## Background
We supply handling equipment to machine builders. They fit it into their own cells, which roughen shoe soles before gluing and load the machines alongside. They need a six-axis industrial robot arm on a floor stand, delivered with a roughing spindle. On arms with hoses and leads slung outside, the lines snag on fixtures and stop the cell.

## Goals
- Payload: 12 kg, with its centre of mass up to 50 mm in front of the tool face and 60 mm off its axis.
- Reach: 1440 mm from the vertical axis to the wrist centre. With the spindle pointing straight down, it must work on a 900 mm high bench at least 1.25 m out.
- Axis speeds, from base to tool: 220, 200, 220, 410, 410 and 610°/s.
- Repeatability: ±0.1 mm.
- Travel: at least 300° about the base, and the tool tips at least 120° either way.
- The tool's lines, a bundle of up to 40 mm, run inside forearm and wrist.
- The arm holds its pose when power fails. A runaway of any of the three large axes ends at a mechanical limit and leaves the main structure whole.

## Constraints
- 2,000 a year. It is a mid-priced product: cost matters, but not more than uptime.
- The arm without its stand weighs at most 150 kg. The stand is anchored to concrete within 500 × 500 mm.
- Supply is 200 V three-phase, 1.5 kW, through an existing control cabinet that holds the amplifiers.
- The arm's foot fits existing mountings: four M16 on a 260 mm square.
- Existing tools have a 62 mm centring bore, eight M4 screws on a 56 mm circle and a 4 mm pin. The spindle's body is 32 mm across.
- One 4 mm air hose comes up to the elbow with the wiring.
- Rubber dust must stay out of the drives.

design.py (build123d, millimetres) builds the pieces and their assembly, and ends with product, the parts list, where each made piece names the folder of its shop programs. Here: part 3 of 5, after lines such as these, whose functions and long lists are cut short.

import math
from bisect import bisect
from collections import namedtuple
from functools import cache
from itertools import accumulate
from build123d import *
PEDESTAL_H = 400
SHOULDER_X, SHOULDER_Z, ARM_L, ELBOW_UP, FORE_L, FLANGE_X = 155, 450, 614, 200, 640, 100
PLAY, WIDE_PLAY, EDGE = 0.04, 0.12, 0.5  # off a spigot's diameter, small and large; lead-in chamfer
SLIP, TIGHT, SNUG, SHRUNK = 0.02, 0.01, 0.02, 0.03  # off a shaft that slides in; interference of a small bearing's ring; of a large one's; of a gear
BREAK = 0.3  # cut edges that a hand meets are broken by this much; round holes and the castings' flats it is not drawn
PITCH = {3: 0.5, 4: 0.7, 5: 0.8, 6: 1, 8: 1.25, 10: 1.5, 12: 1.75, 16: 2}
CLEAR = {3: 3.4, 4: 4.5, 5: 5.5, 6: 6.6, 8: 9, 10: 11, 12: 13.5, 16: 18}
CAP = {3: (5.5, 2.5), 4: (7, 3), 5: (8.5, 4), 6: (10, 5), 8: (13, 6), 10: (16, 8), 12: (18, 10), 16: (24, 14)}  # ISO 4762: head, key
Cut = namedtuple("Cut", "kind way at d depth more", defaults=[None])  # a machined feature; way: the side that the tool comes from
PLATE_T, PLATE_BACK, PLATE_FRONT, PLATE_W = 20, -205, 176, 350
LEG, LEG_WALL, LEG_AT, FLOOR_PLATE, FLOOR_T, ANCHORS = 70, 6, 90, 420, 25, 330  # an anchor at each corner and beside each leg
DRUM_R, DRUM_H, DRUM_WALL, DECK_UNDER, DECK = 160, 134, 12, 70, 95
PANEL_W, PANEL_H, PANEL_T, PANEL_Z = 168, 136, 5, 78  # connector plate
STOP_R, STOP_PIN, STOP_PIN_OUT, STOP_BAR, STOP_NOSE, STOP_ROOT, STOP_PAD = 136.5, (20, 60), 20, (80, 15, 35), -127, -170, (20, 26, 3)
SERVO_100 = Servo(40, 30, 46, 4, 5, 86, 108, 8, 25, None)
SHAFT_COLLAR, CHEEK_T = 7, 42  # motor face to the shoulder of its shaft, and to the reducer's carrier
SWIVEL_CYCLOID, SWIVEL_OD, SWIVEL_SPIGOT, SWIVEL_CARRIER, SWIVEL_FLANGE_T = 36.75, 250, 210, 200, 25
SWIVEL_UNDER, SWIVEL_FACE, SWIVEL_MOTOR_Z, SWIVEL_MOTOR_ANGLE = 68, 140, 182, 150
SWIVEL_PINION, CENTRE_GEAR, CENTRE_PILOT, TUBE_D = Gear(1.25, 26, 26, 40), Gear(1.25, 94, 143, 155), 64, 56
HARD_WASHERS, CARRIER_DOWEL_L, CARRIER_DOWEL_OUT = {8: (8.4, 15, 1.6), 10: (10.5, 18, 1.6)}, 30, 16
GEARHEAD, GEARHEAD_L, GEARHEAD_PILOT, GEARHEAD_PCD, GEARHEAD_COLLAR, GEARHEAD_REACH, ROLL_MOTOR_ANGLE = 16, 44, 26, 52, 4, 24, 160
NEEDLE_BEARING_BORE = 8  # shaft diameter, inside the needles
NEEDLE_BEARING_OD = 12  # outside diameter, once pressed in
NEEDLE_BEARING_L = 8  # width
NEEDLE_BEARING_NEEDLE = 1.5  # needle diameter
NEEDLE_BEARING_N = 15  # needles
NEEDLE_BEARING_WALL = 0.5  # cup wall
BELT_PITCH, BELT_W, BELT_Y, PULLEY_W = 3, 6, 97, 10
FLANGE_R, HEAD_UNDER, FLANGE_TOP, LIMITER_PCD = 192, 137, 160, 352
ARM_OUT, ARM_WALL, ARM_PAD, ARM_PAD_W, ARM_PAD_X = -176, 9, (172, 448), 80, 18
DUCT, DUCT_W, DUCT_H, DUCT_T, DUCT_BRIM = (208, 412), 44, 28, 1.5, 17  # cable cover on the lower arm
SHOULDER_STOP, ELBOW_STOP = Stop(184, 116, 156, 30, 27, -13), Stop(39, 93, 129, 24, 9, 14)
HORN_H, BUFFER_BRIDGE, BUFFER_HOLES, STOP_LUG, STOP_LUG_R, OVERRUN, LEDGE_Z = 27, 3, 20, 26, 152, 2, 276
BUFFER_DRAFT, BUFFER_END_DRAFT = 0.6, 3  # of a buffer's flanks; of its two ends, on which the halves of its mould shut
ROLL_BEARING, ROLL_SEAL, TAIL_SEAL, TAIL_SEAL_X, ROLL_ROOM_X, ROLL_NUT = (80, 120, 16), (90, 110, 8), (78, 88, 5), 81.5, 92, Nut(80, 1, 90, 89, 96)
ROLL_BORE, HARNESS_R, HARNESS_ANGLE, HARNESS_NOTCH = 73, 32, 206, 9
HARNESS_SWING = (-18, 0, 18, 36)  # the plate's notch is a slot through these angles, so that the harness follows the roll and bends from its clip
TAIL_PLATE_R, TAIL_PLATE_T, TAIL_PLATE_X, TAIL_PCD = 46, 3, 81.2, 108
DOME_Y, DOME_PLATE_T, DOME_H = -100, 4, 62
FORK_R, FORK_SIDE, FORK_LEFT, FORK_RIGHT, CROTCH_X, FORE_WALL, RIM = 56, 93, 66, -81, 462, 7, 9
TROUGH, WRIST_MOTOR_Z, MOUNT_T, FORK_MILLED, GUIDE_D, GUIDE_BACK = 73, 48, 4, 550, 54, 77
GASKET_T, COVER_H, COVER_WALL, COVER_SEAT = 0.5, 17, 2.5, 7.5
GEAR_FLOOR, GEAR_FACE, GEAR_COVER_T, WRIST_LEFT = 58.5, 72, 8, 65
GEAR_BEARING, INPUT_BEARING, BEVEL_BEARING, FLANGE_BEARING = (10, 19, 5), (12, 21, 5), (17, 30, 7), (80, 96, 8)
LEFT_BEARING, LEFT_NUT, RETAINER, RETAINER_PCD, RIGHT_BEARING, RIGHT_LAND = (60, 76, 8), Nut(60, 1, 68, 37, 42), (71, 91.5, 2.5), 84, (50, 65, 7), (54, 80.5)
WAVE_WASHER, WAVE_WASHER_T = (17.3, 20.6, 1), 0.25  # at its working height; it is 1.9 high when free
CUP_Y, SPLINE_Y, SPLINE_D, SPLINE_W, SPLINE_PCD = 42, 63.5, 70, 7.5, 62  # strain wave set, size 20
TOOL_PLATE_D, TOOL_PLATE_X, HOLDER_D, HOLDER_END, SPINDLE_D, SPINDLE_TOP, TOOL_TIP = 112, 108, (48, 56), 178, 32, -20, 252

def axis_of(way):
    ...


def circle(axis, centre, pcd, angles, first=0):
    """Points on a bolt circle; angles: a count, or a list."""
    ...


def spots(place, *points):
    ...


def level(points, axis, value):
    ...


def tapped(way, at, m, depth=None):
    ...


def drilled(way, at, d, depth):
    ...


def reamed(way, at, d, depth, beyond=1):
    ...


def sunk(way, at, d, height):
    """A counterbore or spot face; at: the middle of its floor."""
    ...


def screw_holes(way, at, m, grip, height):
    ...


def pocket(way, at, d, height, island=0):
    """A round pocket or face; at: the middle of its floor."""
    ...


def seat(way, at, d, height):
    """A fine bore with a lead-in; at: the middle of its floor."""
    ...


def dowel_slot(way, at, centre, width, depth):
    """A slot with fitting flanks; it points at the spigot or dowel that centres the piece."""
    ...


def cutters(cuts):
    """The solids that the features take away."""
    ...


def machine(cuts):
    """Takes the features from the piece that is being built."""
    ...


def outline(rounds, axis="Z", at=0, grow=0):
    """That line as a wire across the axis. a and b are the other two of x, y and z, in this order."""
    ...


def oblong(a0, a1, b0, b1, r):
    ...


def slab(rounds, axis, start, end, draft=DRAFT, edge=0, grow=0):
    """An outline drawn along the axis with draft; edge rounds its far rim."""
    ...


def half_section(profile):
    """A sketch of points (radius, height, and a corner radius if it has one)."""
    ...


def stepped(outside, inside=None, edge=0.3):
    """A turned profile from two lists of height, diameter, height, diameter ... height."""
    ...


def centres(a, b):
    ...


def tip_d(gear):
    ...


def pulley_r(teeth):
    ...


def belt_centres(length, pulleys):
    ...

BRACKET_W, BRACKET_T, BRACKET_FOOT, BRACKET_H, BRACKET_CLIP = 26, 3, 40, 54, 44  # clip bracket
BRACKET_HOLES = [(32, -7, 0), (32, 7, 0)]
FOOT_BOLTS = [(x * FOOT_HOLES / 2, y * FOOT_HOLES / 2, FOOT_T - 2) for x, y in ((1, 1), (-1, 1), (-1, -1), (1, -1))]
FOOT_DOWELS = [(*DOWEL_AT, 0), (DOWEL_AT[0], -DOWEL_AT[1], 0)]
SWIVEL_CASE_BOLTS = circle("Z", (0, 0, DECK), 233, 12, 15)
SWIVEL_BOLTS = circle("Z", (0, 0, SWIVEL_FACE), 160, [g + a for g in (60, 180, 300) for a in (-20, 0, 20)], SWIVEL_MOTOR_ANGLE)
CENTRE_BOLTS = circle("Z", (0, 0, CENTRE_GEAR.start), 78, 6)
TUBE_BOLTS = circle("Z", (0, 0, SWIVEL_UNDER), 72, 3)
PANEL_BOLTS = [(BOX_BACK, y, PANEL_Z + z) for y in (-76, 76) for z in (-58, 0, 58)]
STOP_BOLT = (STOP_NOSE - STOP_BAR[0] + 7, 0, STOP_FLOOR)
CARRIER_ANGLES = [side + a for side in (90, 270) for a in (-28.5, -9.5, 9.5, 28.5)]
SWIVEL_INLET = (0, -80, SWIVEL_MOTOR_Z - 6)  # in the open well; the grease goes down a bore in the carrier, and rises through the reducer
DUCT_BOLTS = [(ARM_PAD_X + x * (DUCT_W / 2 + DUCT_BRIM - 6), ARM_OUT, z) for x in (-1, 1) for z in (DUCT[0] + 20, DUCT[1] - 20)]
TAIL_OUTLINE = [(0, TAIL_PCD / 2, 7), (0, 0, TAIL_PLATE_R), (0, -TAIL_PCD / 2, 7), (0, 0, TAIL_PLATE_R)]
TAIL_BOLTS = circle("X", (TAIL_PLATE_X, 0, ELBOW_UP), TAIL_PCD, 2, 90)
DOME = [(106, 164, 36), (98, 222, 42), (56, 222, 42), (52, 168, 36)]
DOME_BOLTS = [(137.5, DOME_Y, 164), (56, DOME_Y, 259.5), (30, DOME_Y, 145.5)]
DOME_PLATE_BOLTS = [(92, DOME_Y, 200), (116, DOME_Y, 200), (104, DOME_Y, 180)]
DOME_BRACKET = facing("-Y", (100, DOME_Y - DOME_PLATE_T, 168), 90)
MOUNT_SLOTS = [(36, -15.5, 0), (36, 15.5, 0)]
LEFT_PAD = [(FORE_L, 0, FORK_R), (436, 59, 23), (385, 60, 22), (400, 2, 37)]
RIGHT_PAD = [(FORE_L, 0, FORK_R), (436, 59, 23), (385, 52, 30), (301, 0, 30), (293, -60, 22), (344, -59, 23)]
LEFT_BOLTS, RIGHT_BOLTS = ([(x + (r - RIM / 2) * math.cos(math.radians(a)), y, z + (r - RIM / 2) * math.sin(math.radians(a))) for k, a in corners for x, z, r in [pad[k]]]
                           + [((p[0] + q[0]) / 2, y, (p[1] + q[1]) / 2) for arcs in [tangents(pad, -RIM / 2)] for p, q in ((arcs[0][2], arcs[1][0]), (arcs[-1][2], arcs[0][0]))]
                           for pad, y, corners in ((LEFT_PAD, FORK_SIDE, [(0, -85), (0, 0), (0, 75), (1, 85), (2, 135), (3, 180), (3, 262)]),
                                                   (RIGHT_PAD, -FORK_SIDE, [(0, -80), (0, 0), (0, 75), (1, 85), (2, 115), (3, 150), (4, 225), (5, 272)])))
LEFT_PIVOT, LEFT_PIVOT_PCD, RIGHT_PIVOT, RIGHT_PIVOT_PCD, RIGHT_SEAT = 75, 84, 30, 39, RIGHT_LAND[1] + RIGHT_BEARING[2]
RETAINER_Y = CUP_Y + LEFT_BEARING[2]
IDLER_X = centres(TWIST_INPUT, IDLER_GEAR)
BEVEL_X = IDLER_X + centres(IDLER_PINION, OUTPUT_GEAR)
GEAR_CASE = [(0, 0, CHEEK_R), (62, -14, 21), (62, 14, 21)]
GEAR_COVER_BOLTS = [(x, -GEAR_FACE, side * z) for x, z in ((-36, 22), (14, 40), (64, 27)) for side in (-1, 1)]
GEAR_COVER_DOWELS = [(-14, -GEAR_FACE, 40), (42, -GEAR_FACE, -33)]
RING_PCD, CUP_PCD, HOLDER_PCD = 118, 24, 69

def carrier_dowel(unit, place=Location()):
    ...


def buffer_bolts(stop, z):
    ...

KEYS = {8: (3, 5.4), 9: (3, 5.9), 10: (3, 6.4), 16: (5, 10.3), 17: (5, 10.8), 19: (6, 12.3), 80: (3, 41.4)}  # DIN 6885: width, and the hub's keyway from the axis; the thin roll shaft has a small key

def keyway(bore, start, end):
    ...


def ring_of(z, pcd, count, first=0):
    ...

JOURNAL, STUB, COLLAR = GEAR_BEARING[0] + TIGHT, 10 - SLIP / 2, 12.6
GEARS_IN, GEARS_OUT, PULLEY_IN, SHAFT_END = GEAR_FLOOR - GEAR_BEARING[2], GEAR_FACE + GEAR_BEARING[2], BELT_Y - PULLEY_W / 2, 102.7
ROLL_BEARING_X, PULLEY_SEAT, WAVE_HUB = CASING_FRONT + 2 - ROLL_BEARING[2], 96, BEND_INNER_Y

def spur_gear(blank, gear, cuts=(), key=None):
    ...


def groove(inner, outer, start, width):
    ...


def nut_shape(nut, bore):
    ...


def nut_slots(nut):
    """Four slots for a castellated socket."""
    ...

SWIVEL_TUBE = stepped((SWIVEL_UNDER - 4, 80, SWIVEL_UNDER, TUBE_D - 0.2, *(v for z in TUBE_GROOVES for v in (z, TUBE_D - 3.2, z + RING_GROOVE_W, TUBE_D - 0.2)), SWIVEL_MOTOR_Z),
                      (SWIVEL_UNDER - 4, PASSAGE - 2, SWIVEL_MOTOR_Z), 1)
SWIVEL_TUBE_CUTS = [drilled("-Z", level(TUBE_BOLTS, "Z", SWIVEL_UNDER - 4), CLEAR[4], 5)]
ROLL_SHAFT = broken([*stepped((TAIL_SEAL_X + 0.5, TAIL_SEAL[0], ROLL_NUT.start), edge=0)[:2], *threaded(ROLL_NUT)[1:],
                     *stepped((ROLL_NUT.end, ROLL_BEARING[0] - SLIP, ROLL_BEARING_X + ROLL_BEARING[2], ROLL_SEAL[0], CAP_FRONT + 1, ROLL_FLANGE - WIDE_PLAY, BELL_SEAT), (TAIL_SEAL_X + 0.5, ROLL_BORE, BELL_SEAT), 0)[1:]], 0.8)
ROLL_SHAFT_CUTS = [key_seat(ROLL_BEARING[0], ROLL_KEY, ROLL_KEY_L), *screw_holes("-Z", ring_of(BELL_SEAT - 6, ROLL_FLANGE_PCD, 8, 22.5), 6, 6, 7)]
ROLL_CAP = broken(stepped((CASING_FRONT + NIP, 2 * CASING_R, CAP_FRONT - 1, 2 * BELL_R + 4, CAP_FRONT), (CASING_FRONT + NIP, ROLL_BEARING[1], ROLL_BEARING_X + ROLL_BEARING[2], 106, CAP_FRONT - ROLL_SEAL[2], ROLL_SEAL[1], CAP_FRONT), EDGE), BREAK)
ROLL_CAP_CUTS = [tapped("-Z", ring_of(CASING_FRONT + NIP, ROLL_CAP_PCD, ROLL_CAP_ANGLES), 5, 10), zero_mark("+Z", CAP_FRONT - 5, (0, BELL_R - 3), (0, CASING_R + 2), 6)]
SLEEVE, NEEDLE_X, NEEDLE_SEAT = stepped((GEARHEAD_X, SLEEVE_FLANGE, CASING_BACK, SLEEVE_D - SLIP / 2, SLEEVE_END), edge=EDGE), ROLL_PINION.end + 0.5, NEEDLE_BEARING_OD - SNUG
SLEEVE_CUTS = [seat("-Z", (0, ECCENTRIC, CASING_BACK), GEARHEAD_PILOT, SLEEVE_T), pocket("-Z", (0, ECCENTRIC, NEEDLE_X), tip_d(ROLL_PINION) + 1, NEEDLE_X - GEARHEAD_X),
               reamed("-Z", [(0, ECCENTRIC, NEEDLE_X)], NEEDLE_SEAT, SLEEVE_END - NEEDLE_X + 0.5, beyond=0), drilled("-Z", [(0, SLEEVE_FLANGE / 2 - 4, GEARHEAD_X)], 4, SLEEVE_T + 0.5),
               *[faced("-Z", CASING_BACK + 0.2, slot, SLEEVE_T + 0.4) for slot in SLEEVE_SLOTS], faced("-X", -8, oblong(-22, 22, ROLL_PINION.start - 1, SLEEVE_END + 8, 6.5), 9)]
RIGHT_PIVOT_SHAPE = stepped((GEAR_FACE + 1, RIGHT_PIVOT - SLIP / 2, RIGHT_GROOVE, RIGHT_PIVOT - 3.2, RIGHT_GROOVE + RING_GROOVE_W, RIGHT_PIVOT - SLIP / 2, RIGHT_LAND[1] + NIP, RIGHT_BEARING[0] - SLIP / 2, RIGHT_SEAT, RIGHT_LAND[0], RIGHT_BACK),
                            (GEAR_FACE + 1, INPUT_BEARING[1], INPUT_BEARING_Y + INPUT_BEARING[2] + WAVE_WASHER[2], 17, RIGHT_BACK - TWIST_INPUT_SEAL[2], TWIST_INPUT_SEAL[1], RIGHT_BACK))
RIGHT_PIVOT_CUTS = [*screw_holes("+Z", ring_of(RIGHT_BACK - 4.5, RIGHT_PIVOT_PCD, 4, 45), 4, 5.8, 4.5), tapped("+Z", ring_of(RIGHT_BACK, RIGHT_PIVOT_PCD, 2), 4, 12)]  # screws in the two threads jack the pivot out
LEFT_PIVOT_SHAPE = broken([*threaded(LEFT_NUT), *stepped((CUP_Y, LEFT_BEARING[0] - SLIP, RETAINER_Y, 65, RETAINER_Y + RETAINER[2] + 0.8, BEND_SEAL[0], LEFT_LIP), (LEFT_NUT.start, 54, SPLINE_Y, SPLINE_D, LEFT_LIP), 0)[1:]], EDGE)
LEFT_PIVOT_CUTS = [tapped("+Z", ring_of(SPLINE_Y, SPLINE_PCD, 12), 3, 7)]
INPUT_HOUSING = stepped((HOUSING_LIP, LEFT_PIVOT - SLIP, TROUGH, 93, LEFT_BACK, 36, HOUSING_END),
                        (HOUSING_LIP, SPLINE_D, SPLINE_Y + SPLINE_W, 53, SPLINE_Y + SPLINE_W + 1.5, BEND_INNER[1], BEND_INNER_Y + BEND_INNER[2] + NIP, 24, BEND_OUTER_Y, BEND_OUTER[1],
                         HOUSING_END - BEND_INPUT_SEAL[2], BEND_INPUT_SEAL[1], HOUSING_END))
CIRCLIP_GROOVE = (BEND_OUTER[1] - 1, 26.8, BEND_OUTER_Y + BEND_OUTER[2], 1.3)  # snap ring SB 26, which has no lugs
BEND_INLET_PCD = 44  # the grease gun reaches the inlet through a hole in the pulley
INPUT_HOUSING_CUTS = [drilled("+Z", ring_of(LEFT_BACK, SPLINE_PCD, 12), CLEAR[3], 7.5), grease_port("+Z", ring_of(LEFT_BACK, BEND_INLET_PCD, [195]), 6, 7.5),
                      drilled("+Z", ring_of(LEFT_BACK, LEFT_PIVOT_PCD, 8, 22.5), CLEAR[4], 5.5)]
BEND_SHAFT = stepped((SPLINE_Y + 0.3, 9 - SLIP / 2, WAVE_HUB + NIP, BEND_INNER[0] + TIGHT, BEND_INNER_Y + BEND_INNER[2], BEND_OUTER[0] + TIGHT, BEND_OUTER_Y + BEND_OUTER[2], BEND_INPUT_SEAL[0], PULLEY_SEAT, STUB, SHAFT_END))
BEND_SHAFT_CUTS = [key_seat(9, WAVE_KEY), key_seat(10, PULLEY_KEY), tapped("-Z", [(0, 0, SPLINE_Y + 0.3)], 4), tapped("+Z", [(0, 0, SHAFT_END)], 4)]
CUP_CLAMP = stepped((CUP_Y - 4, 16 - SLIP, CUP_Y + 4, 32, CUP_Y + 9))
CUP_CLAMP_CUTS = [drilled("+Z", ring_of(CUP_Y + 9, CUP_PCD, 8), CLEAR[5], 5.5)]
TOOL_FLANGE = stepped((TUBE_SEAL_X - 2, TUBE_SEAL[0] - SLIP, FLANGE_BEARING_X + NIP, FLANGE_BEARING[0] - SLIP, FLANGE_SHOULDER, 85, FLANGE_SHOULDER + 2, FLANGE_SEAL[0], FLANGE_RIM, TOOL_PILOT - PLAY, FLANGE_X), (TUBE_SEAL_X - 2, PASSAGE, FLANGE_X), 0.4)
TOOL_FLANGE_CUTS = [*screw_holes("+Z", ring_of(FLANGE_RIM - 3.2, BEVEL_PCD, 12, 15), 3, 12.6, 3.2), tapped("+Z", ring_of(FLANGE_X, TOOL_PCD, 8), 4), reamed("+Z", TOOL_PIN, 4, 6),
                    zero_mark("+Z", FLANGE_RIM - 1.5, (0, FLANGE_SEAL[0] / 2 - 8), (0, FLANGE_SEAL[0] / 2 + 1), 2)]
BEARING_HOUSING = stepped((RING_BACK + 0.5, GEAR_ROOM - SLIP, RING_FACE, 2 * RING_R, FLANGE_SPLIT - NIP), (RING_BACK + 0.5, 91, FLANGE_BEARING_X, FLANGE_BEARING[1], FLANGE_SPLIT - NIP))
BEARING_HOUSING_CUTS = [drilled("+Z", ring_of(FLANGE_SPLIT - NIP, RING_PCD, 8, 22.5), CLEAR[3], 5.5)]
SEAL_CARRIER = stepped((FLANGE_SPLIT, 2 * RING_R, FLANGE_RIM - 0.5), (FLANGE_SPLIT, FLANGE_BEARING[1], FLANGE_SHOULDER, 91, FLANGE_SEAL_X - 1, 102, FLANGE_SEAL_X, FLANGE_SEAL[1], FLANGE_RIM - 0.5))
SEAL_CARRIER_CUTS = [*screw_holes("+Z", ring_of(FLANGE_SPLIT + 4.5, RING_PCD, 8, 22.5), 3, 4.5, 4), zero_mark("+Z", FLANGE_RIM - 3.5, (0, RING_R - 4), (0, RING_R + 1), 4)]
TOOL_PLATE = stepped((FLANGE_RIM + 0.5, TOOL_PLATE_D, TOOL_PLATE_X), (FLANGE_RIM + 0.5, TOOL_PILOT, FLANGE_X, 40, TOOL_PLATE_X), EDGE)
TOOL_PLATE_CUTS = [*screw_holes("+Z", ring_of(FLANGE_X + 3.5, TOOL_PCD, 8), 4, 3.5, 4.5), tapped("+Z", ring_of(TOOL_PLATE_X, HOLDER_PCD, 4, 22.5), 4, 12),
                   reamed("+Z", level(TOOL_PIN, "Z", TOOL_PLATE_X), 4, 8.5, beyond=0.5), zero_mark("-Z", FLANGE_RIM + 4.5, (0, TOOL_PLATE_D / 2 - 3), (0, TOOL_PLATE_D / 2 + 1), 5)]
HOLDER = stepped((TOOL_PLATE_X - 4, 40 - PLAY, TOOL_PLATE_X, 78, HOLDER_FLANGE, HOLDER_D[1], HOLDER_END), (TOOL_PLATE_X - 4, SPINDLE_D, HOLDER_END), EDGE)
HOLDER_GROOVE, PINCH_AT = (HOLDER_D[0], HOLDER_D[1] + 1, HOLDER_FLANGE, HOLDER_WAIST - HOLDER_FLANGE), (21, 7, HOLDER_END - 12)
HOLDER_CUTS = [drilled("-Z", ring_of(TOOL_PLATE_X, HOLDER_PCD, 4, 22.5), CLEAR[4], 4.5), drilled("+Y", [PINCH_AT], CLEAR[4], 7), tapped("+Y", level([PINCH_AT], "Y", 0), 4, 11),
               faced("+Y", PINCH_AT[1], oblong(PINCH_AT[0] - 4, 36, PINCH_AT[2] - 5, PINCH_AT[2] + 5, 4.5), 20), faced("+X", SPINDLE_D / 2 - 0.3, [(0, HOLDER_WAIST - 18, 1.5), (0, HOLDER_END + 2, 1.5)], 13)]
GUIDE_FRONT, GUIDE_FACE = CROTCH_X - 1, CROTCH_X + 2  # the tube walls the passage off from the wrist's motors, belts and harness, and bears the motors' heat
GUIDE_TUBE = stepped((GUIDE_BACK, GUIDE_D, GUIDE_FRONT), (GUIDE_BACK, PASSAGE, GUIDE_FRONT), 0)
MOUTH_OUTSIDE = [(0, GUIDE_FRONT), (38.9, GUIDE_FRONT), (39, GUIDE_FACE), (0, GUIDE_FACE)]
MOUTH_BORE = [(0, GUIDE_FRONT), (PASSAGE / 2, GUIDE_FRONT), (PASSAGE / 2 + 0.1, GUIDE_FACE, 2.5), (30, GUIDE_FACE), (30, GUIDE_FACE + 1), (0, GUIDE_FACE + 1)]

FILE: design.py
MOUTH_CUTS = [sunk("-Z", ring_of(GUIDE_FACE, 68, 2, 90), CLEAR[4], GUIDE_FACE - GUIDE_FRONT)]


def turned(profile, cuts=(), recess=None):
    with BuildPart() as piece:
        revolve(half_section(profile), Axis.Z)
        if recess:
            revolve(half_section(groove(*recess)), Axis.Z, mode=Mode.SUBTRACT)
        machine(cuts)
    return piece.part


def make_swivel_guide_tube():
    return turned(SWIVEL_TUBE, SWIVEL_TUBE_CUTS)


def make_roll_nut():
    return turned(nut_shape(ROLL_NUT, ROLL_NUT.d), nut_slots(ROLL_NUT))


def make_pivot_nut():
    return turned(nut_shape(LEFT_NUT, LEFT_NUT.d), nut_slots(LEFT_NUT))


def make_roll_shaft():
    return turned(ROLL_SHAFT, ROLL_SHAFT_CUTS)


def make_roll_cap():
    return turned(ROLL_CAP, ROLL_CAP_CUTS)


def make_right_pivot():
    return turned(RIGHT_PIVOT_SHAPE, RIGHT_PIVOT_CUTS)


def make_left_pivot():
    return turned(LEFT_PIVOT_SHAPE, LEFT_PIVOT_CUTS)


def make_bend_input_housing():
    return turned(INPUT_HOUSING, INPUT_HOUSING_CUTS, CIRCLIP_GROOVE)


def make_bend_shaft():
    return turned(BEND_SHAFT, BEND_SHAFT_CUTS)


def make_flexspline_clamp():
    return turned(CUP_CLAMP, CUP_CLAMP_CUTS)


def make_tool_flange():
    return turned(TOOL_FLANGE, TOOL_FLANGE_CUTS)


def make_flange_bearing_housing():
    return turned(BEARING_HOUSING, BEARING_HOUSING_CUTS)


def make_seal_carrier():
    return turned(SEAL_CARRIER, SEAL_CARRIER_CUTS)


def make_tool_plate():
    return turned(TOOL_PLATE, TOOL_PLATE_CUTS)


def make_spindle_holder():
    return turned(HOLDER, HOLDER_CUTS, HOLDER_GROOVE)


def make_eccentric_sleeve():
    return turned(SLEEVE, SLEEVE_CUTS)


def make_forearm_guide_tube():
    return turned(GUIDE_TUBE)


def make_guide_tube_mouth():
    with BuildPart() as mouth:
        revolve(half_section(MOUTH_OUTSIDE), Axis.Z)
        revolve(half_section(MOUTH_BORE), Axis.Z, mode=Mode.SUBTRACT)
        machine(MOUTH_CUTS)
    return mouth.part


# ================================================================ milled, cut and bent pieces
GEAR_COVER_OUT = -GEAR_FACE - GEAR_COVER_T
GEAR_COVER_CUTS = [*[seat("+Y", (x, -GEARS_OUT, 0), GEAR_BEARING[1] - tight, GEAR_BEARING[2]) for x, tight in ((IDLER_X, 0), (BEVEL_X, TIGHT))], sunk("+Y", [(x, -GEARS_OUT - 0.6, 0) for x in (IDLER_X, BEVEL_X)], 16, 0.6),
                   reamed("+Y", GEAR_COVER_DOWELS[:1], 4, 4.5), dowel_slot("+Y", GEAR_COVER_DOWELS[1], GEAR_COVER_DOWELS[0], 4 + SLIP, 4.5),
                   seat("+Y", (0, GEAR_COVER_OUT - 1.5, 0), RIGHT_PIVOT, GEAR_COVER_T + 1.5),
                   pocket("-Y", (0, GEAR_COVER_OUT, 0), 176, 1, island=RIGHT_LAND[0]), tapped("-Y", circle("Y", (0, -RIGHT_LAND[1], 0), RIGHT_PIVOT_PCD, 4, 45), 4, 10),
                   *screw_holes("-Y", level(GEAR_COVER_BOLTS, "Y", GEAR_COVER_OUT + 4.5), 4, 3.5, 4.5)]


def make_wrist_gear_cover():
    with BuildPart() as cover:
        extrude(Face(outline(GEAR_CASE, "Y", -GEAR_FACE)), RIGHT_LAND[1] - GEAR_FACE, dir=(0, -1, 0))
        machine(GEAR_COVER_CUTS)
    return cover.part


STOP_BAR_CUTS = [drilled("+Z", [(STOP_BOLT[0] - STOP_NOSE, 0, STOP_BAR[2])], CLEAR[6], STOP_BAR[2] + 1)]


def make_stop_bar():
    with BuildPart() as bar:
        Box(*STOP_BAR, align=(Align.MAX, Align.CENTER, Align.MIN))
        machine(STOP_BAR_CUTS)
    return bar.part


def buffer_bodies(stop):
    """A saddle of hard rubber, and what is left out of it. A lug squeezes one side of it against the horn; the screws only keep it on."""
    spread, high = math.radians(stop.spread), HORN_H + BUFFER_BRIDGE

    def rim(z):
        longer, offset = (high - z) * math.tan(math.radians(BUFFER_END_DRAFT)), stop.offset - 2 - z * math.tan(math.radians(BUFFER_DRAFT))
        outer, inner = stop.outer - 2 + longer, stop.inner + 2 - longer
        return outline([(r, side * (r * math.tan(spread) + offset / math.cos(spread)), 2) for r, side in ((outer, -1), (outer, 1), (inner, 1), (inner, -1))], "Z", z)

    block = Solid.make_loft([rim(0), rim(high)], ruled=True)
    channel = slab(oblong(stop.inner - 5, stop.outer + 5, -stop.horn / 2 - 0.4, stop.horn / 2 + 0.4, 1), "Z", -1, HORN_H, BUFFER_DRAFT)
    return block.fillet(1.5, block.faces().sort_by(Axis.Z)[-1].edges()), [channel, *next(cutters([sunk("+Z", buffer_bolts(stop, HORN_H - 1), CLEAR[6], BUFFER_BRIDGE + 2)]))]


def make_buffer(stop):
    block, rooms = buffer_bodies(stop)
    with BuildPart() as buffer:
        add(block)
        add(rooms, mode=Mode.SUBTRACT)
    return buffer.part


def make_shoulder_buffer():
    return make_buffer(SHOULDER_STOP)


def make_elbow_buffer():
    return make_buffer(ELBOW_STOP)


Flat = namedtuple("Flat", "rounds thickness holes windows cuts", defaults=[(), (), ()])  # holes: (x, y, diameter); windows: outlines


def xz(points, d):
    return [(x, z, d) for x, y, z in points]


def through(points, m, thickness):
    return tapped("+Z", [(p[0], p[1], thickness) for p in points], m, thickness + 2 * PITCH[m])


LEG_SPOTS, LEG_DRAIN, DOWEL_DEPTH = circle("Z", (0, 0, 0), 2 * LEG_AT, 4), 25, 13
TOP_PLATE = Flat(oblong(PLATE_BACK, PLATE_FRONT, -PLATE_W / 2, PLATE_W / 2, 4), PLATE_T, cuts=[through(FOOT_BOLTS, 16, PLATE_T), reamed("+Z", level(FOOT_DOWELS, "Z", PLATE_T), 12, DOWEL_DEPTH, beyond=0)])
FLOOR = Flat(oblong(*[s * FLOOR_PLATE / 2 for s in (-1, 1, -1, 1)], 20), FLOOR_T, [(x * ANCHORS / 2, y * ANCHORS / 2, 19) for x in (-1, 0, 1) for y in (-1, 0, 1) if x or y] + [(x, y, LEG_DRAIN) for x, y, z in LEG_SPOTS])
SOCKETS, SOCKET_LENGTHS, SOCKET_W, SOCKET_H = [(-30, -30), (43, -30)], (84, 56), 44, 26
BOARD, BOARD_AT, BOARD_HOLES, STANDOFF_L = (128, 36, 1.6), (0, 38), [(x, y) for x in (-60, 60) for y in (-14, 14)], 8
BATTERY_CLIP_AT, EARTH_AT, AIR_AT = (-30, -4.5), (22, 5), (52, 5)
SOCKET_BOLTS = [(x + a * (length / 2 - 5), y + b * (SOCKET_W / 2 - 5)) for (x, y), length in zip(SOCKETS, SOCKET_LENGTHS) for a in (-1, 1) for b in (-1, 1)]
STANDOFF_SPOTS = [(BOARD_AT[0] + x, BOARD_AT[1] + y) for x, y in BOARD_HOLES]
PANEL = Flat(oblong(-PANEL_W / 2, PANEL_W / 2, -PANEL_H / 2, PANEL_H / 2, 6), PANEL_T, [(y, z - PANEL_Z, CLEAR[4]) for x, y, z in PANEL_BOLTS],
             [oblong(x - length / 2 + 9, x + length / 2 - 9, y - 15, y + 15, 2) for (x, y), length in zip(SOCKETS, SOCKET_LENGTHS)],
             [through([*SOCKET_BOLTS, EARTH_AT], 4, PANEL_T), through(STANDOFF_SPOTS, 3, PANEL_T), through([BATTERY_CLIP_AT], 5, PANEL_T), Cut("tap", "+Z", [(*AIR_AT, PANEL_T)], 10, PANEL_T + 2, 1)])
MOUNT = Flat(oblong(-22, 48, -22, 22, 10), MOUNT_T, [(0, 0, SERVO_100.spigot + 0.3)], [[(x - 2.5, y, CLEAR[4] / 2), (x + 2.5, y, CLEAR[4] / 2)] for x, y, z in MOUNT_SLOTS], [through(ring_of(0, SERVO_100.pcd, 2, 45), 4, MOUNT_T)])
GROMMET_AT, GROMMET_HOLE, AIR_OUT_AT = (44, 180), 26, (52, 152)

DOME_PLATE = Flat(DOME, DOME_PLATE_T, [*xz(DOME_PLATE_BOLTS, CLEAR[4]), (*GROMMET_AT, GROMMET_HOLE)], (),
                  [through(xz(DOME_BOLTS + spots(DOME_BRACKET, *BRACKET_HOLES), 0), 4, DOME_PLATE_T), Cut("tap", "+Z", [(*AIR_OUT_AT, DOME_PLATE_T)], 10, DOME_PLATE_T + 2, 1)])
LEFT_GASKET, RIGHT_GASKET = (Flat(pad, GASKET_T, xz(bolts, CLEAR[4]), [[(x, z, r - RIM - 1) for x, z, r in pad]]) for pad, bolts in ((LEFT_PAD, LEFT_BOLTS), (RIGHT_PAD, RIGHT_BOLTS)))
TAIL_KEYHOLE = [(*spots(Rot(0, 0, HARNESS_ANGLE + swing), (a, b, 0))[0][:2], r) for swing, a, b, r in (
    (0, 0, 0, GUIDE_D / 2 + 0.3), (HARNESS_SWING[0], 29, -HARNESS_NOTCH / 2 - 2, -2), *((swing, HARNESS_R, 0, HARNESS_NOTCH / 2) for swing in HARNESS_SWING), (HARNESS_SWING[-1], 29, HARNESS_NOTCH / 2 + 2, -2))]
TAIL_PLATE = Flat(TAIL_OUTLINE, TAIL_PLATE_T, [(y, z - ELBOW_UP, CLEAR[4]) for x, y, z in TAIL_BOLTS], [TAIL_KEYHOLE])
RETAINER_BOLTS = ring_of(RETAINER_Y + RETAINER[2], RETAINER_PCD, 8, 22.5)
RETAINER_RING = Flat([(0, 0, RETAINER[1] / 2)], RETAINER[2], [*((x, y, CLEAR[3]) for x, y, z in RETAINER_BOLTS), (0, 0, RETAINER[0])])
LEG_L = PEDESTAL_H - PLATE_T - FLOOR.thickness


def plate(flat, edge=0):
    with BuildPart() as piece:
        with BuildSketch():
            add(Face(outline(flat.rounds), [outline(w) for w in flat.windows]))
            for x, y, d in flat.holes:
                with Locations((x, y)):
                    Circle(d / 2, mode=Mode.SUBTRACT)
        extrude(amount=flat.thickness, dir=(0, 0, 1))
        if edge:
            chamfer([e for side in piece.faces().filter_by(Axis.Z) for e in side.outer_wire().edges()], edge)
        machine(flat.cuts)
    return piece.part


def make_pedestal_top():
    return plate(TOP_PLATE, BREAK)


def make_floor_plate():
    return plate(FLOOR, BREAK)


def make_connector_plate():
    return plate(PANEL)


def make_motor_mount():
    return plate(MOUNT)


def make_harness_plate():
    return plate(DOME_PLATE)


def make_tail_plate():
    return plate(TAIL_PLATE)


def make_bearing_retainer():
    with BuildPart() as retainer:
        with BuildSketch():
            Circle(RETAINER[1] / 2)
            Circle(RETAINER[0] / 2, mode=Mode.SUBTRACT)
        extrude(amount=RETAINER[2])
        with Locations(*level(RETAINER_BOLTS, "Z", 0)):
            Hole(CLEAR[3] / 2)
    return retainer.part


def make_left_gasket():
    return plate(LEFT_GASKET)


def make_right_gasket():
    return plate(RIGHT_GASKET)


def make_pedestal_leg():
    with BuildPart() as leg:
        with BuildSketch():
            RectangleRounded(LEG, LEG, 2 * LEG_WALL)
            RectangleRounded(LEG - 2 * LEG_WALL, LEG - 2 * LEG_WALL, LEG_WALL, mode=Mode.SUBTRACT)
        extrude(amount=LEG_L)
    return leg.part


BRACKET_CUTS = [drilled("-X", [(0, 0, BRACKET_CLIP)], CLEAR[5], BRACKET_T + 1)]


def make_clip_bracket():
    t = BRACKET_T
    with BuildPart() as bracket:
        extrude(half_section([(0, 0, 2 * t), (BRACKET_FOOT, 0), (BRACKET_FOOT, t), (t, t, t), (t, BRACKET_H), (0, BRACKET_H)]), BRACKET_W / 2, both=True)
        fillet(bracket.edges().filter_by(Axis.Z).group_by(Axis.X)[-1] + bracket.edges().filter_by(Axis.X).group_by(Axis.Z)[-1], 4)
        with Locations(*BRACKET_HOLES):
            Hole(CLEAR[4] / 2)
        machine(BRACKET_CUTS)
    return bracket.part


def make_cable_cover():
    t, w, half = DUCT_T, DUCT_W / 2, (DUCT[1] - DUCT[0]) / 2
    right = [(w - t, DUCT_H - t, t), (w - t, 0, 2 * t), (w + DUCT_BRIM, 0), (w + DUCT_BRIM, t), (w, t, t), (w, DUCT_H, 2 * t)]
    with BuildPart() as cover:
        extrude(half_section(right + [(-p[0], *p[1:]) for p in right[::-1]]), half, both=True)
        with Locations(*[(x - ARM_PAD_X, z - sum(DUCT) / 2) for x, y, z in DUCT_BOLTS]):
            Hole(2.5)
    return cover.part


def make_encoder_board():
    with BuildPart() as board:
        with BuildSketch():
            Rectangle(*BOARD[:2])
            with Locations(*BOARD_HOLES):
                Circle(1.6, mode=Mode.SUBTRACT)
        extrude(amount=BOARD[2])
    return board.part


# ================================================================ bought motors and reducers
LOW = (Align.CENTER, Align.CENTER, Align.MIN)


def servo_sockets(servo):
    """The mouths of a motor's power and encoder sockets, which face +X."""
    proud = 8 + servo.frame // 15 if servo.sockets else 3
    return [(servo.frame / 2 + proud, 0, 14 - servo.body), (0.4 * servo.frame + proud + 2, 0, -(servo.body + servo.length) / 2)]


def servo_bolts(servo):
    return ring_of(-servo.flange, servo.pcd, 2 if servo.frame < 60 else 4, 45)


@cache
def make_servo_case(servo):
    """Flange, stator, brake and encoder cap; the mounting face is z = 0."""
    small = servo.frame < 60
    with BuildPart() as case:
        with BuildSketch():
            RectangleRounded(servo.frame, servo.frame, servo.frame / 20)
        extrude(amount=-servo.flange)
        for start, end, inset in ((servo.flange, 0.62 * servo.body, servo.frame / 50), (0.62 * servo.body, servo.body, 0)):
            with BuildSketch(Plane.XY.offset(-start)):
                Rectangle(servo.frame - inset, servo.frame - inset)
                with GridLocations(*[servo.pcd / math.sqrt(2) + 2 * servo.screw] * 2, 2, 2):
                    RectangleRounded(4 * servo.screw, 4 * servo.screw, servo.screw, mode=Mode.SUBTRACT)
                if inset and not small:  # cooling ribs
                    with PolarLocations((servo.frame - inset) / 2, 4), GridLocations(0, servo.frame / 9, 1, 5):
                        Rectangle(5, servo.frame / 20, mode=Mode.SUBTRACT)
            extrude(amount=start - end)
        revolve(half_section([(0, -servo.length), (0.42 * servo.frame, -servo.length, servo.frame / 18), (0.44 * servo.frame, -servo.body), (0, -servo.body)]), Axis.Z)
        revolve(half_section(stepped((-1, servo.spigot - PLAY, 2.5 if small else 5), edge=EDGE)), Axis.Z)
        for (x, y, z), across in zip(servo_sockets(servo), servo.sockets or (15, 18)):
            with BuildSketch(Plane.YZ.offset(x)):
                with Locations((0, z)):
                    Circle(across / 2) if servo.sockets else Rectangle(across, 10)
            extrude(amount=0.36 * servo.frame - x)
        revolve(half_section(stepped((-servo.body, servo.shaft + 1, -0.6 * servo.body, servo.frame / 2 + 1, -servo.flange, servo.shaft + 5.1, 6), edge=0)), Axis.Z, mode=Mode.SUBTRACT)
        machine([drilled("-Z", servo_bolts(servo), CLEAR[servo.screw], servo.flange), sunk("-Z", ring_of(1.5 - servo.length, 0.6 * servo.frame, 4, 45), servo.frame / 14, 2)])
    return case.part


def shaft_end(servo):
    return [tapped("+Z", [(0, 0, servo.reach)], 5, 14)] * (servo.frame > 60)


def fitted_key(shaft, start, end):
    width, to = KEYS[shaft]
    return slab([(0, start + width / 2, width / 2 - 0.01), (0, end - width / 2, width / 2 - 0.01)], "X", shaft / 2 - 1, to - 0.2, draft=0)


@cache
def make_servo_rotor(servo):
    collar = 2 if servo.frame < 60 else SHAFT_COLLAR
    with BuildPart() as rotor:
        revolve(half_section(stepped((0.1 - servo.body, servo.shaft + 0.9, 1 - 0.6 * servo.body, servo.frame / 2, -servo.flange - 0.1, servo.shaft + 5, collar, servo.shaft - SLIP / 2, servo.reach))), Axis.Z)
        add(fitted_key(servo.shaft, SHAFT_COLLAR + 1, servo.reach - 2))
        machine(shaft_end(servo))
    return rotor.part


SWIVEL_CARRIER_CUTS = [*screw_holes("-Z", level(SWIVEL_BOLTS, "Z", SWIVEL_UNDER + 11), 10, 61, 11), tapped("-Z", TUBE_BOLTS, 4, 10),
                       drilled("+Z", level([SWIVEL_INLET], "Z", SWIVEL_FACE), 8, 54), drilled("-Y", [(0, -92, 88)], 5, 12)]
SWIVEL_INPUT_CUTS = [tapped("+Z", CENTRE_BOLTS, 5)]
SWIVEL_RING = 190


def ring_groove(bore, z):
    """The groove of a 2 mm O-ring in a face; it reaches as far to both sides of z."""
    return (bore - 0.7, bore + 4.7, z - 1.6, 3.2)


def make_swivel_case():
    top = DECK + SWIVEL_FLANGE_T
    return turned(stepped((SWIVEL_UNDER + 2, SWIVEL_SPIGOT - WIDE_PLAY, DECK, SWIVEL_OD, top, 215, HEAD_UNDER - 2), (SWIVEL_UNDER + 2, 190.1, 84, 184.1, top, SWIVEL_CARRIER + 0.1, HEAD_UNDER - 2), EDGE),
                  [drilled("+Z", level(SWIVEL_CASE_BOLTS, "Z", top), CLEAR[10], SWIVEL_FLANGE_T)])


def make_swivel_carrier():
    return turned(stepped((SWIVEL_UNDER, 190, 83.9, 184, DECK + SWIVEL_FLANGE_T + 0.1, SWIVEL_CARRIER - WIDE_PLAY, SWIVEL_FACE), (SWIVEL_UNDER, TUBE_D, 88, 90.1, SWIVEL_FACE), EDGE), SWIVEL_CARRIER_CUTS, ring_groove(SWIVEL_RING, SWIVEL_FACE))


def make_swivel_input():
    return turned(stepped((88.1, 90, CENTRE_GEAR.start, CENTRE_PILOT - SLIP, CENTRE_GEAR.start + 8), (88.1, TUBE_D + 2, CENTRE_GEAR.start + 8)), SWIVEL_INPUT_CUTS)


def case_threads(unit):
    return [tapped("+Z", ring_of(unit.seat, unit.case_pcd, 16, 11.25), unit.case_screw, 2 * unit.case_screw + 2)]


def carrier_threads(unit):
    return [tapped("-Z", ring_of(0, unit.pcd, CARRIER_ANGLES), unit.screw, 2 * unit.screw + 2)]


def crank_spots(unit):
    return ring_of(0, 2 * centres(unit.pinion, unit.crank), 2)


def cycloid_waist(unit):
    return 2 * centres(unit.pinion, unit.crank) + 22


def make_cycloid_case(unit):
    """The pin ring with its flange and the cycloid discs; z runs from the carrier's face toward the lower arm."""
    waist, back = cycloid_waist(unit), unit.carrier - 12
    return turned(stepped((6, unit.front, unit.seat - 3 * unit.case_screw, unit.flange, unit.seat, unit.spigot - WIDE_PLAY, unit.length), (6, unit.carrier + 0.1, 30, waist + 0.1, unit.length - 10, back + 0.1, unit.length), EDGE),
                  case_threads(unit), ring_groove(unit.spigot + 2, unit.seat))


def make_cycloid_carrier(unit):
    waist, back = cycloid_waist(unit), unit.carrier - 12
    rooms = [sunk("-Z", level(crank_spots(unit), "Z", 14), tip_d(unit.crank) + 2, 14), sunk("-Z", level(crank_spots(unit), "Z", unit.length - 8), 20.1, unit.length), sunk("-Z", [(0, 0, 24)], 26, 24), drilled("-Z", [(0, 0, 24)], 12, unit.length),
             reamed("-Z", carrier_dowel(unit), unit.screw + 2, CARRIER_DOWEL_L - CARRIER_DOWEL_OUT)]
    return turned(stepped((0, unit.carrier - WIDE_PLAY, 29.9, waist, unit.length - 9.9, back, unit.length), edge=EDGE), rooms + carrier_threads(unit), ring_groove(unit.carrier - 10, 0))


def make_cycloid_crank(unit):
    """A crankshaft with its spur gear; z runs from the motor's face."""
    return spur_gear(stepped((unit.crank.start, tip_d(unit.crank), unit.crank.end, 20, CHEEK_T + unit.length - 8.1)), unit.crank)


ROLL_MOTOR_TURN = 135
GEARHEAD_THREADS = [tapped("-Z", ring_of(-GEARHEAD_L, SERVO_100.pcd, 2, 0), 4)]
GEARHEAD_END = [tapped("+Z", [(0, 0, GEARHEAD_REACH)], 4)]
HUB_SCREW, CHUCK_SCREW = tapped("+X", [(9, 0, 18 - GEARHEAD_L)], 4, 5.5), tapped("+X", [(7, 0, 208)], 4, 5)


def make_gearhead_case():
    with BuildPart() as case:
        revolve(half_section(stepped((-GEARHEAD_L, 41, 0, GEARHEAD_PILOT - SLIP, 2))), Axis.Z)
        for z, height, size, turn in ((-6, 6, 46, 0), (-GEARHEAD_L, 12, 42, 45)):
            with BuildSketch(Plane.XY.offset(z)):
                RectangleRounded(size, size, 4, rotation=turn)
            extrude(amount=height)
        revolve(half_section(stepped((-GEARHEAD_L, SERVO_100.spigot, 3 - GEARHEAD_L, 18.1, -4, 14.1, 2), edge=0)), Axis.Z, mode=Mode.SUBTRACT)
        machine([*GEARHEAD_THREADS, sunk("+X", level(HUB_SCREW.at, "X", 8), 5, 14), drilled("-Z", ring_of(-6, GEARHEAD_PCD, 4, 45), CLEAR[4], 6)])
    return case.part


def make_gearhead_input():
    with BuildPart() as hub:
        revolve(half_section(stepped((4 - GEARHEAD_L, 18, -16), (4 - GEARHEAD_L, SERVO_100.shaft, -16))), Axis.Z)
        add(keyway(SERVO_100.shaft, 4 - GEARHEAD_L, -16), rotation=(0, 0, ROLL_MOTOR_TURN), mode=Mode.SUBTRACT)
        machine([HUB_SCREW])
    return hub.part


def make_gearhead_output():
    with BuildPart() as shaft:
        revolve(half_section(stepped((-15.8, 18, -4.1, 14, GEARHEAD_COLLAR, STUB, GEARHEAD_REACH))), Axis.Z)
        add(fitted_key(10, GEARHEAD_COLLAR + 0.2, GEARHEAD_REACH - 2.2))
        machine(GEARHEAD_END)
    return shaft.part


def make_circular_spline():
    return turned(stepped((SPLINE_Y, SPLINE_D - SLIP, SPLINE_Y + SPLINE_W), (SPLINE_Y, 50.9, SPLINE_Y + SPLINE_W), 0.7), [drilled("-Z", ring_of(SPLINE_Y, SPLINE_PCD, 12), 3.5, SPLINE_W)])


def make_flexspline():
    top = SPLINE_Y + SPLINE_W
    return turned([(8, CUP_Y), (16, CUP_Y), (16, CUP_Y + 0.3), (24.9, CUP_Y + 0.3, 2), (24.9, SPLINE_Y - 0.6), (25.2, SPLINE_Y), (25.2, top), (24.3, top), (24.3, CUP_Y + 0.9, 1.4), (16, CUP_Y + 0.9), (16, CUP_Y + 4), (8, CUP_Y + 4)],
                  [drilled("-Z", ring_of(CUP_Y, CUP_PCD, 8), CLEAR[5], 4)])


def make_wave_generator():
    with BuildPart() as plug:
        revolve(half_section(stepped((SPLINE_Y, 48.3, SPLINE_Y + SPLINE_W - 0.3, 20.9, WAVE_HUB), (SPLINE_Y, 9, WAVE_HUB))), Axis.Z)
        revolve(half_section(groove(39, 44.5, SPLINE_Y + 5, 3)), Axis.Z, mode=Mode.SUBTRACT)
        add(keyway(9, SPLINE_Y, WAVE_HUB), mode=Mode.SUBTRACT)
    return plug.part


def make_spindle_body():
    return turned(stepped((SPINDLE_TOP, 12, SPINDLE_TOP + 10, SPINDLE_D - SLIP, HOLDER_END + 2), (SPINDLE_TOP, 0, 90, 16.1, HOLDER_END + 2), 1))


def make_spindle_rotor():
    return turned([(0, 90.1), (8, 90.1), (8, HOLDER_END + 3), (10, HOLDER_END + 3), (10, 198), (7, 206), (5, 220), (2, 220), (2, 200), (0, 200)], [sunk("+X", level(CHUCK_SCREW.at, "X", 1), 4, 8)])


def make_burr():
    return turned([(0, 200), (2, 200), (2, 230), (4, 232), (4, 240), (1, TOOL_TIP), (0, TOOL_TIP)])


# ================================================================ bought belts and pulleys, HTD 3M
BELT_LAND, BELT_BACK, BELT_TOOTH = 0.38, 0.8, 1.1
PULLEY_HUB, PULLEY_WEB, SET_SCREW_AT = PULLEY_IN - 8, SHAFT_END + 0.3, PULLEY_IN - 4
SET_SCREW_CUTS = [tapped(way, [tuple(axis_of(way) * 9 + (0, 0, SET_SCREW_AT))], 4, 5.5) for way in ("-X", "+Y")]


def make_pulley(teeth, bore, hub):
    """Flanged and keyed; a motor's has two set screws too, and those without a hub are dished, with holes in the web."""
    r, out = pulley_r(teeth) - BELT_LAND, PULLEY_IN + PULLEY_W
    start, end = (PULLEY_HUB, out - 3) if hub else (PULLEY_SEAT, PULLEY_WEB)
    rim = (PULLEY_IN, 2 * r + 4, PULLEY_IN + 1.2, 2 * r, out - 1.2, 2 * r + 4, out)
    with BuildPart() as pulley:
        revolve(half_section(stepped((start, hub, *rim), (start, bore, end, 2 * r - 8, out), 0) if hub else stepped((*rim, 20, end), (PULLEY_IN, 2 * r - 8, start, bore, end), 0)), Axis.Z)
        with BuildSketch(Plane.XY.offset(PULLEY_IN + 1.2)):
            with PolarLocations(r, teeth):
                Polygon((0.2, -1.15), (0.2, 1.15), (-1.28, 0.6), (-1.28, -0.6), align=None)
        extrude(amount=PULLEY_W - 2.4, mode=Mode.SUBTRACT)
        add(keyway(bore, start, end), mode=Mode.SUBTRACT)
        machine(SET_SCREW_CUTS * (bore == SERVO_100.shaft) if hub else [drilled("-Z", ring_of(start, BEND_INLET_PCD - 1, 4, 45), 8, 8)])
    return pulley.part


def belt_run(length, pulleys):
    """Centre distance, the lean of the runs, and their length."""
    apart = belt_centres(length, pulleys)
    lean = math.asin((pulley_r(pulleys[0]) - pulley_r(pulleys[1])) / apart)
    return apart, lean, apart * math.cos(lean)


def groove_angles(length, pulleys):
    """Where a tooth of the belt lies on each of its pulleys."""
    apart, lean, run = belt_run(length, pulleys)
    return math.degrees(math.pi / 2 - lean), math.degrees(math.pi / 2 - lean + run % BELT_PITCH / pulley_r(pulleys[1]))


def make_belt(length, pulleys):
    """The motor's pulley turns about Z, the other lies along X."""
    (apart, lean, run), (r1, r2) = belt_run(length, pulleys), map(pulley_r, pulleys)
    wrap = r2 * (math.pi - 2 * lean)

    def at(s, out):
        s %= length
        x, r, angle, on = ((0, r1, 0, s) if s < run else (apart, r2, (s - run) / r2, 0) if s < run + wrap else
                           (apart, r2, wrap / r2, s - run - wrap) if s < 2 * run + wrap else (0, r1, (s - length) / r1, 0))
        angle += lean
        return (x + (r + out) * math.sin(angle) + on * math.cos(angle), (r + out) * math.cos(angle) - on * math.sin(angle), BELT_Y - BELT_W / 2)

    teeth = [at(k * BELT_PITCH + along, -BELT_LAND - deep) for k in range(length // BELT_PITCH) for along, deep in ((-1, 0), (-0.5, BELT_TOOTH), (0.5, BELT_TOOTH), (1, 0))]
    a, b, c, d, e, f = (at(s, BELT_BACK) for s in (0, run, run + wrap / 2, run + wrap, 2 * run + wrap, (2 * run + wrap + length) / 2))
    with BuildPart() as belt:
        extrude(Face(Wire([Edge.make_line(a, b), Edge.make_three_point_arc(b, c, d), Edge.make_line(d, e), Edge.make_three_point_arc(e, f, a)]), [Wire.make_polygon(teeth)]), BELT_W, dir=(0, 0, 1))
    return belt.part


# ================================================================ standard parts
def with_socket(profile, key, top, depth):
    with BuildPart() as screw:
        revolve(half_section(profile), Axis.Z)
        with BuildSketch(Plane.XY.offset(top)):
            RegularPolygon(key / 2, 6, major_radius=False)
        extrude(amount=-depth, mode=Mode.SUBTRACT)
    return screw.part


@cache
def make_cap_screw(m, length):
    return with_socket(stepped((-length, m, 0, CAP[m][0], m), edge=0.06 * m), CAP[m][1], m, 0.55 * m)


@cache
def make_button_screw(m, length):
    return with_socket([(0, -length), (0.4 * m, -length), (m / 2, 0.1 * m - length), (m / 2, 0), (0.95 * m, 0), (0.95 * m, 0.1 * m), (0.7 * m, 0.4 * m), (0.4 * m, 0.55 * m), (0, 0.55 * m)], 0.625 * m, 0.55 * m, 0.35 * m)


def make_lock_nut():
    with BuildPart() as nut:
        with BuildSketch():
            RegularPolygon(4, 6, major_radius=False)
        extrude(amount=4.7)
        revolve(half_section(stepped((4, 7.5, 6.2), edge=EDGE)), Axis.Z)
        Hole(2.5)
    return nut.part


def make_set_screw():
    return with_socket(stepped((-5, 4, 0)), 2, 0, 2)


def make_grease_plug(m):
    return with_socket(stepped((-0.8 * m, m, 0)), m / 2, 0, 0.4 * m)


def make_hole_plug():
    return turned(stepped((-5, 5, 0, 7, 1)))


def make_needle_bearing_cup():
    with BuildPart() as cup:
        Cylinder(NEEDLE_BEARING_OD / 2, NEEDLE_BEARING_L)
        fillet(cup.edges().filter_by(GeomType.CIRCLE), 0.8 * NEEDLE_BEARING_WALL)  # drawn and rolled over
        Cylinder(NEEDLE_BEARING_OD / 2 - NEEDLE_BEARING_WALL, NEEDLE_BEARING_L - 2 * NEEDLE_BEARING_WALL, mode=Mode.SUBTRACT)
        Cylinder(NEEDLE_BEARING_BORE / 2 + 0.2 * NEEDLE_BEARING_NEEDLE, NEEDLE_BEARING_L, mode=Mode.SUBTRACT)  # the lips keep the cage in
    return Pos(0, 0, NEEDLE_BEARING_L / 2) * cup.part


def make_needle_bearing_needles():
    middle, room = (NEEDLE_BEARING_BORE + NEEDLE_BEARING_NEEDLE) / 2, NEEDLE_BEARING_L - 2 * NEEDLE_BEARING_WALL
    with BuildPart() as needles:
        Cylinder(middle + 0.25 * NEEDLE_BEARING_NEEDLE, room - 0.2)  # the cage
        Cylinder(middle - 0.2 * NEEDLE_BEARING_NEEDLE, room, mode=Mode.SUBTRACT)
        with PolarLocations(middle, NEEDLE_BEARING_N):
            Cylinder(NEEDLE_BEARING_NEEDLE / 2 - 0.01, room - 0.4 * NEEDLE_BEARING_NEEDLE - 0.6)
    return Pos(0, 0, NEEDLE_BEARING_L / 2) * needles.part


@cache
def make_ring(bore, outside, width):
    return turned(stepped((0, outside, width), (0, bore, width), 0))


@cache
def make_bearing_ring(size, outer):
    """The outer ring carries the seals and what rolls; the bearing stands on z = 0."""
    bore, outside, width = size
    parting, lip = bore + 0.32 * (outside - bore), outside - 0.3 * (outside - bore)
    return turned(stepped((0, outside, width), (0, lip, 0.3, parting + 0.1, width - 0.3, lip, width), 0.4) if outer else stepped((0, parting, width), (0, bore, width), 0.4))


def make_shaft_seal(size):
    r, big, w = size[0] / 2, size[1] / 2, size[2]
    return turned([(r + 0.6, 0), (big - 0.4, 0), (big, 0.4), (big, w - 0.4), (big - 0.4, w), (big - 1.4, w), (big - 1.4, 1.4), (r + 1.8, 1.4), (r + 1.4, w - 0.8), (r, w - 1), (r, w - 2)])


@cache
def make_o_ring(bore):
    with BuildPart() as ring:
        Torus(bore / 2 + 1, 1)
    return ring.part


def make_wave_washer():
    wave, turns = (WAVE_WASHER[2] - WAVE_WASHER_T) / 2, [math.radians(10 * k) for k in range(36)]
    rims = [Edge.make_spline([(d / 2 * math.cos(a), d / 2 * math.sin(a), wave + wave * math.cos(3 * a)) for a in turns], periodic=True) for d in WAVE_WASHER[:2]]
    with BuildPart() as washer:
        extrude(Face.make_surface_from_curves(*rims), amount=WAVE_WASHER_T, dir=(0, 0, 1))
    return washer.part


def make_circlip():
    with BuildPart() as clip:
        revolve(half_section(groove(23.3, CIRCLIP_GROOVE[1], 0, 1.2)), Axis.Z, 325)
    return clip.part


@cache
def make_key(width, length, square_end=False):
    with BuildPart() as key:
        with BuildSketch(Plane.YZ):
            with Locations((0, width / 2)):
                Circle((width - SLIP) / 2)
                Rectangle(width - SLIP, length - (width / 2 if square_end else width), align=(Align.CENTER, Align.MIN))
            if not square_end:
                with Locations((0, length - width / 2)):
                    Circle((width - SLIP) / 2)
        extrude(amount=width)
    return key.part


def make_dowel(d, length):
    return turned(stepped((0, d, length), edge=d / 12))


def make_stop_pad():
    with BuildPart() as pad:
        Box(STOP_PAD[1], STOP_PAD[0], STOP_PAD[2], align=LOW)
    return pad.part


HAND_SIGN = (60, 36, 0.3)  # on the flat of each fork cover, over the bend axis; its print is not drawn


def make_hand_sign():
    with BuildPart() as sign:
        Box(HAND_SIGN[1], HAND_SIGN[0], HAND_SIGN[2], align=LOW)
    return sign.part


CLIP_FOOT = 2


def clip_eye(d):
    """The middle of a P-clip's loop, which runs along Y; its screw stands at the origin."""
    return (d / 2 + 7.5, 0, d / 2 + CLIP_FOOT)


@cache
def make_p_clip(d):
    x, y, z = clip_eye(d)
    with BuildPart() as clip:
        with BuildSketch(Plane.XZ):
            Polygon((-6, 0), (x, 0), (x, CLIP_FOOT), (-6, CLIP_FOOT), align=None)
            with Locations((x, z)):
                Circle(z)
                Circle(d / 2, mode=Mode.SUBTRACT)
        extrude(amount=6, both=True)
        Hole(2.65)
    return clip.part


def make_grommet():
    return turned(stepped((-2, GROMMET_HOLE + 5, 0, GROMMET_HOLE, DOME_PLATE_T, GROMMET_HOLE + 5, DOME_PLATE_T + 2), (-2, GROMMET_HOLE - 5, DOME_PLATE_T + 2), 0.6))


def make_bulkhead_socket(length):
    """Flange on z = 0, hood seat and locking pegs below it, the insert's terminals above."""
    with BuildPart() as socket:
        for size, start, height in (((length, SOCKET_W), 0, -4), ((length - 19, 36), -4, 4 - SOCKET_H), ((length - 20, 28), 0, PANEL_T + 5)):
            with BuildSketch(Plane.XY.offset(start)):
                RectangleRounded(*size, 4)
            extrude(amount=height)
        with Locations((-12, 0, -16), (12, 0, -16)):
            Cylinder(2.5, 44, rotation=(90, 0, 0))
        with BuildSketch(Plane.XY.offset(-SOCKET_H)):
            RectangleRounded(length - 24, 30, 2)
            with GridLocations(6, 6, (length - 24) // 6, 4):
                Circle(0.8, mode=Mode.SUBTRACT)
        extrude(amount=7, mode=Mode.SUBTRACT)
        with GridLocations(length - 10, SOCKET_W - 10, 2, 2):
            Hole(CLEAR[4] / 2)
    return socket.part


def make_air_fitting():
    """A bulkhead push-in fitting; its hexagon bears on z = 0."""
    with BuildPart() as fitting:
        with BuildSketch():
            RegularPolygon(6.5, 6, major_radius=False)
        extrude(amount=5)
        revolve(half_section(stepped((-9, 10, 12))), Axis.Z)
        Hole(2)
    return fitting.part


def make_standoff():
    with BuildPart() as standoff:
        with BuildSketch():
            RegularPolygon(2.75, 6, major_radius=False)
        extrude(amount=STANDOFF_L)
        revolve(half_section(stepped((-5, 3, 0), edge=0)), Axis.Z)
        machine([tapped("+Z", [(0, 0, STANDOFF_L)], 3, 5.5)])
    return standoff.part


def make_battery():
    return turned(stepped((-25, 14.5, 25), edge=0.6))


# ================================================================ parts list
BLUE, TEAL = "#2743c4 paint", "#1b568c paint"
LOOKS = {"casting": ("aluminium A356", BLUE), "cover": ("ABS", "#2743c4 plastic"), "gear": ("case-hardening steel 16MnCr5", "ground steel"), "shaft": ("steel C45", "blackened steel"),
         "ring": ("aluminium 6061-T6", BLUE), "light": ("aluminium 6061-T6", "aluminium"), "sheet": ("steel DC01", BLUE), "plate": ("mild steel S235", BLUE), "bracket": ("mild steel S235", "zinc steel"),
         "tube": ("acetal (POM)", "black plastic"), "gasket": ("rubber NBR", "black rubber"), "stand": ("mild steel S235", "#55534f paint"), "leg": ("mild steel S235", TEAL),
         "pipe": ("phenolic laminate", "black plastic"), "buffer": ("rubber NBR", "#5d5c66 plastic"), "bar": ("structural steel S355", "zinc steel"), "wheel": ("alloy steel 42CrMo4", "ground steel"),
         "adapter": ("aluminium 6061-T6", "#8a2440 paint"), "holder": ("aluminium 6061-T6", "#1c2a62 paint"),
         "tempered": ("alloy steel 42CrMo4", "blackened steel")}  # 30 to 34 HRC as sold: the thin hollow shafts on which the slow lip seals run
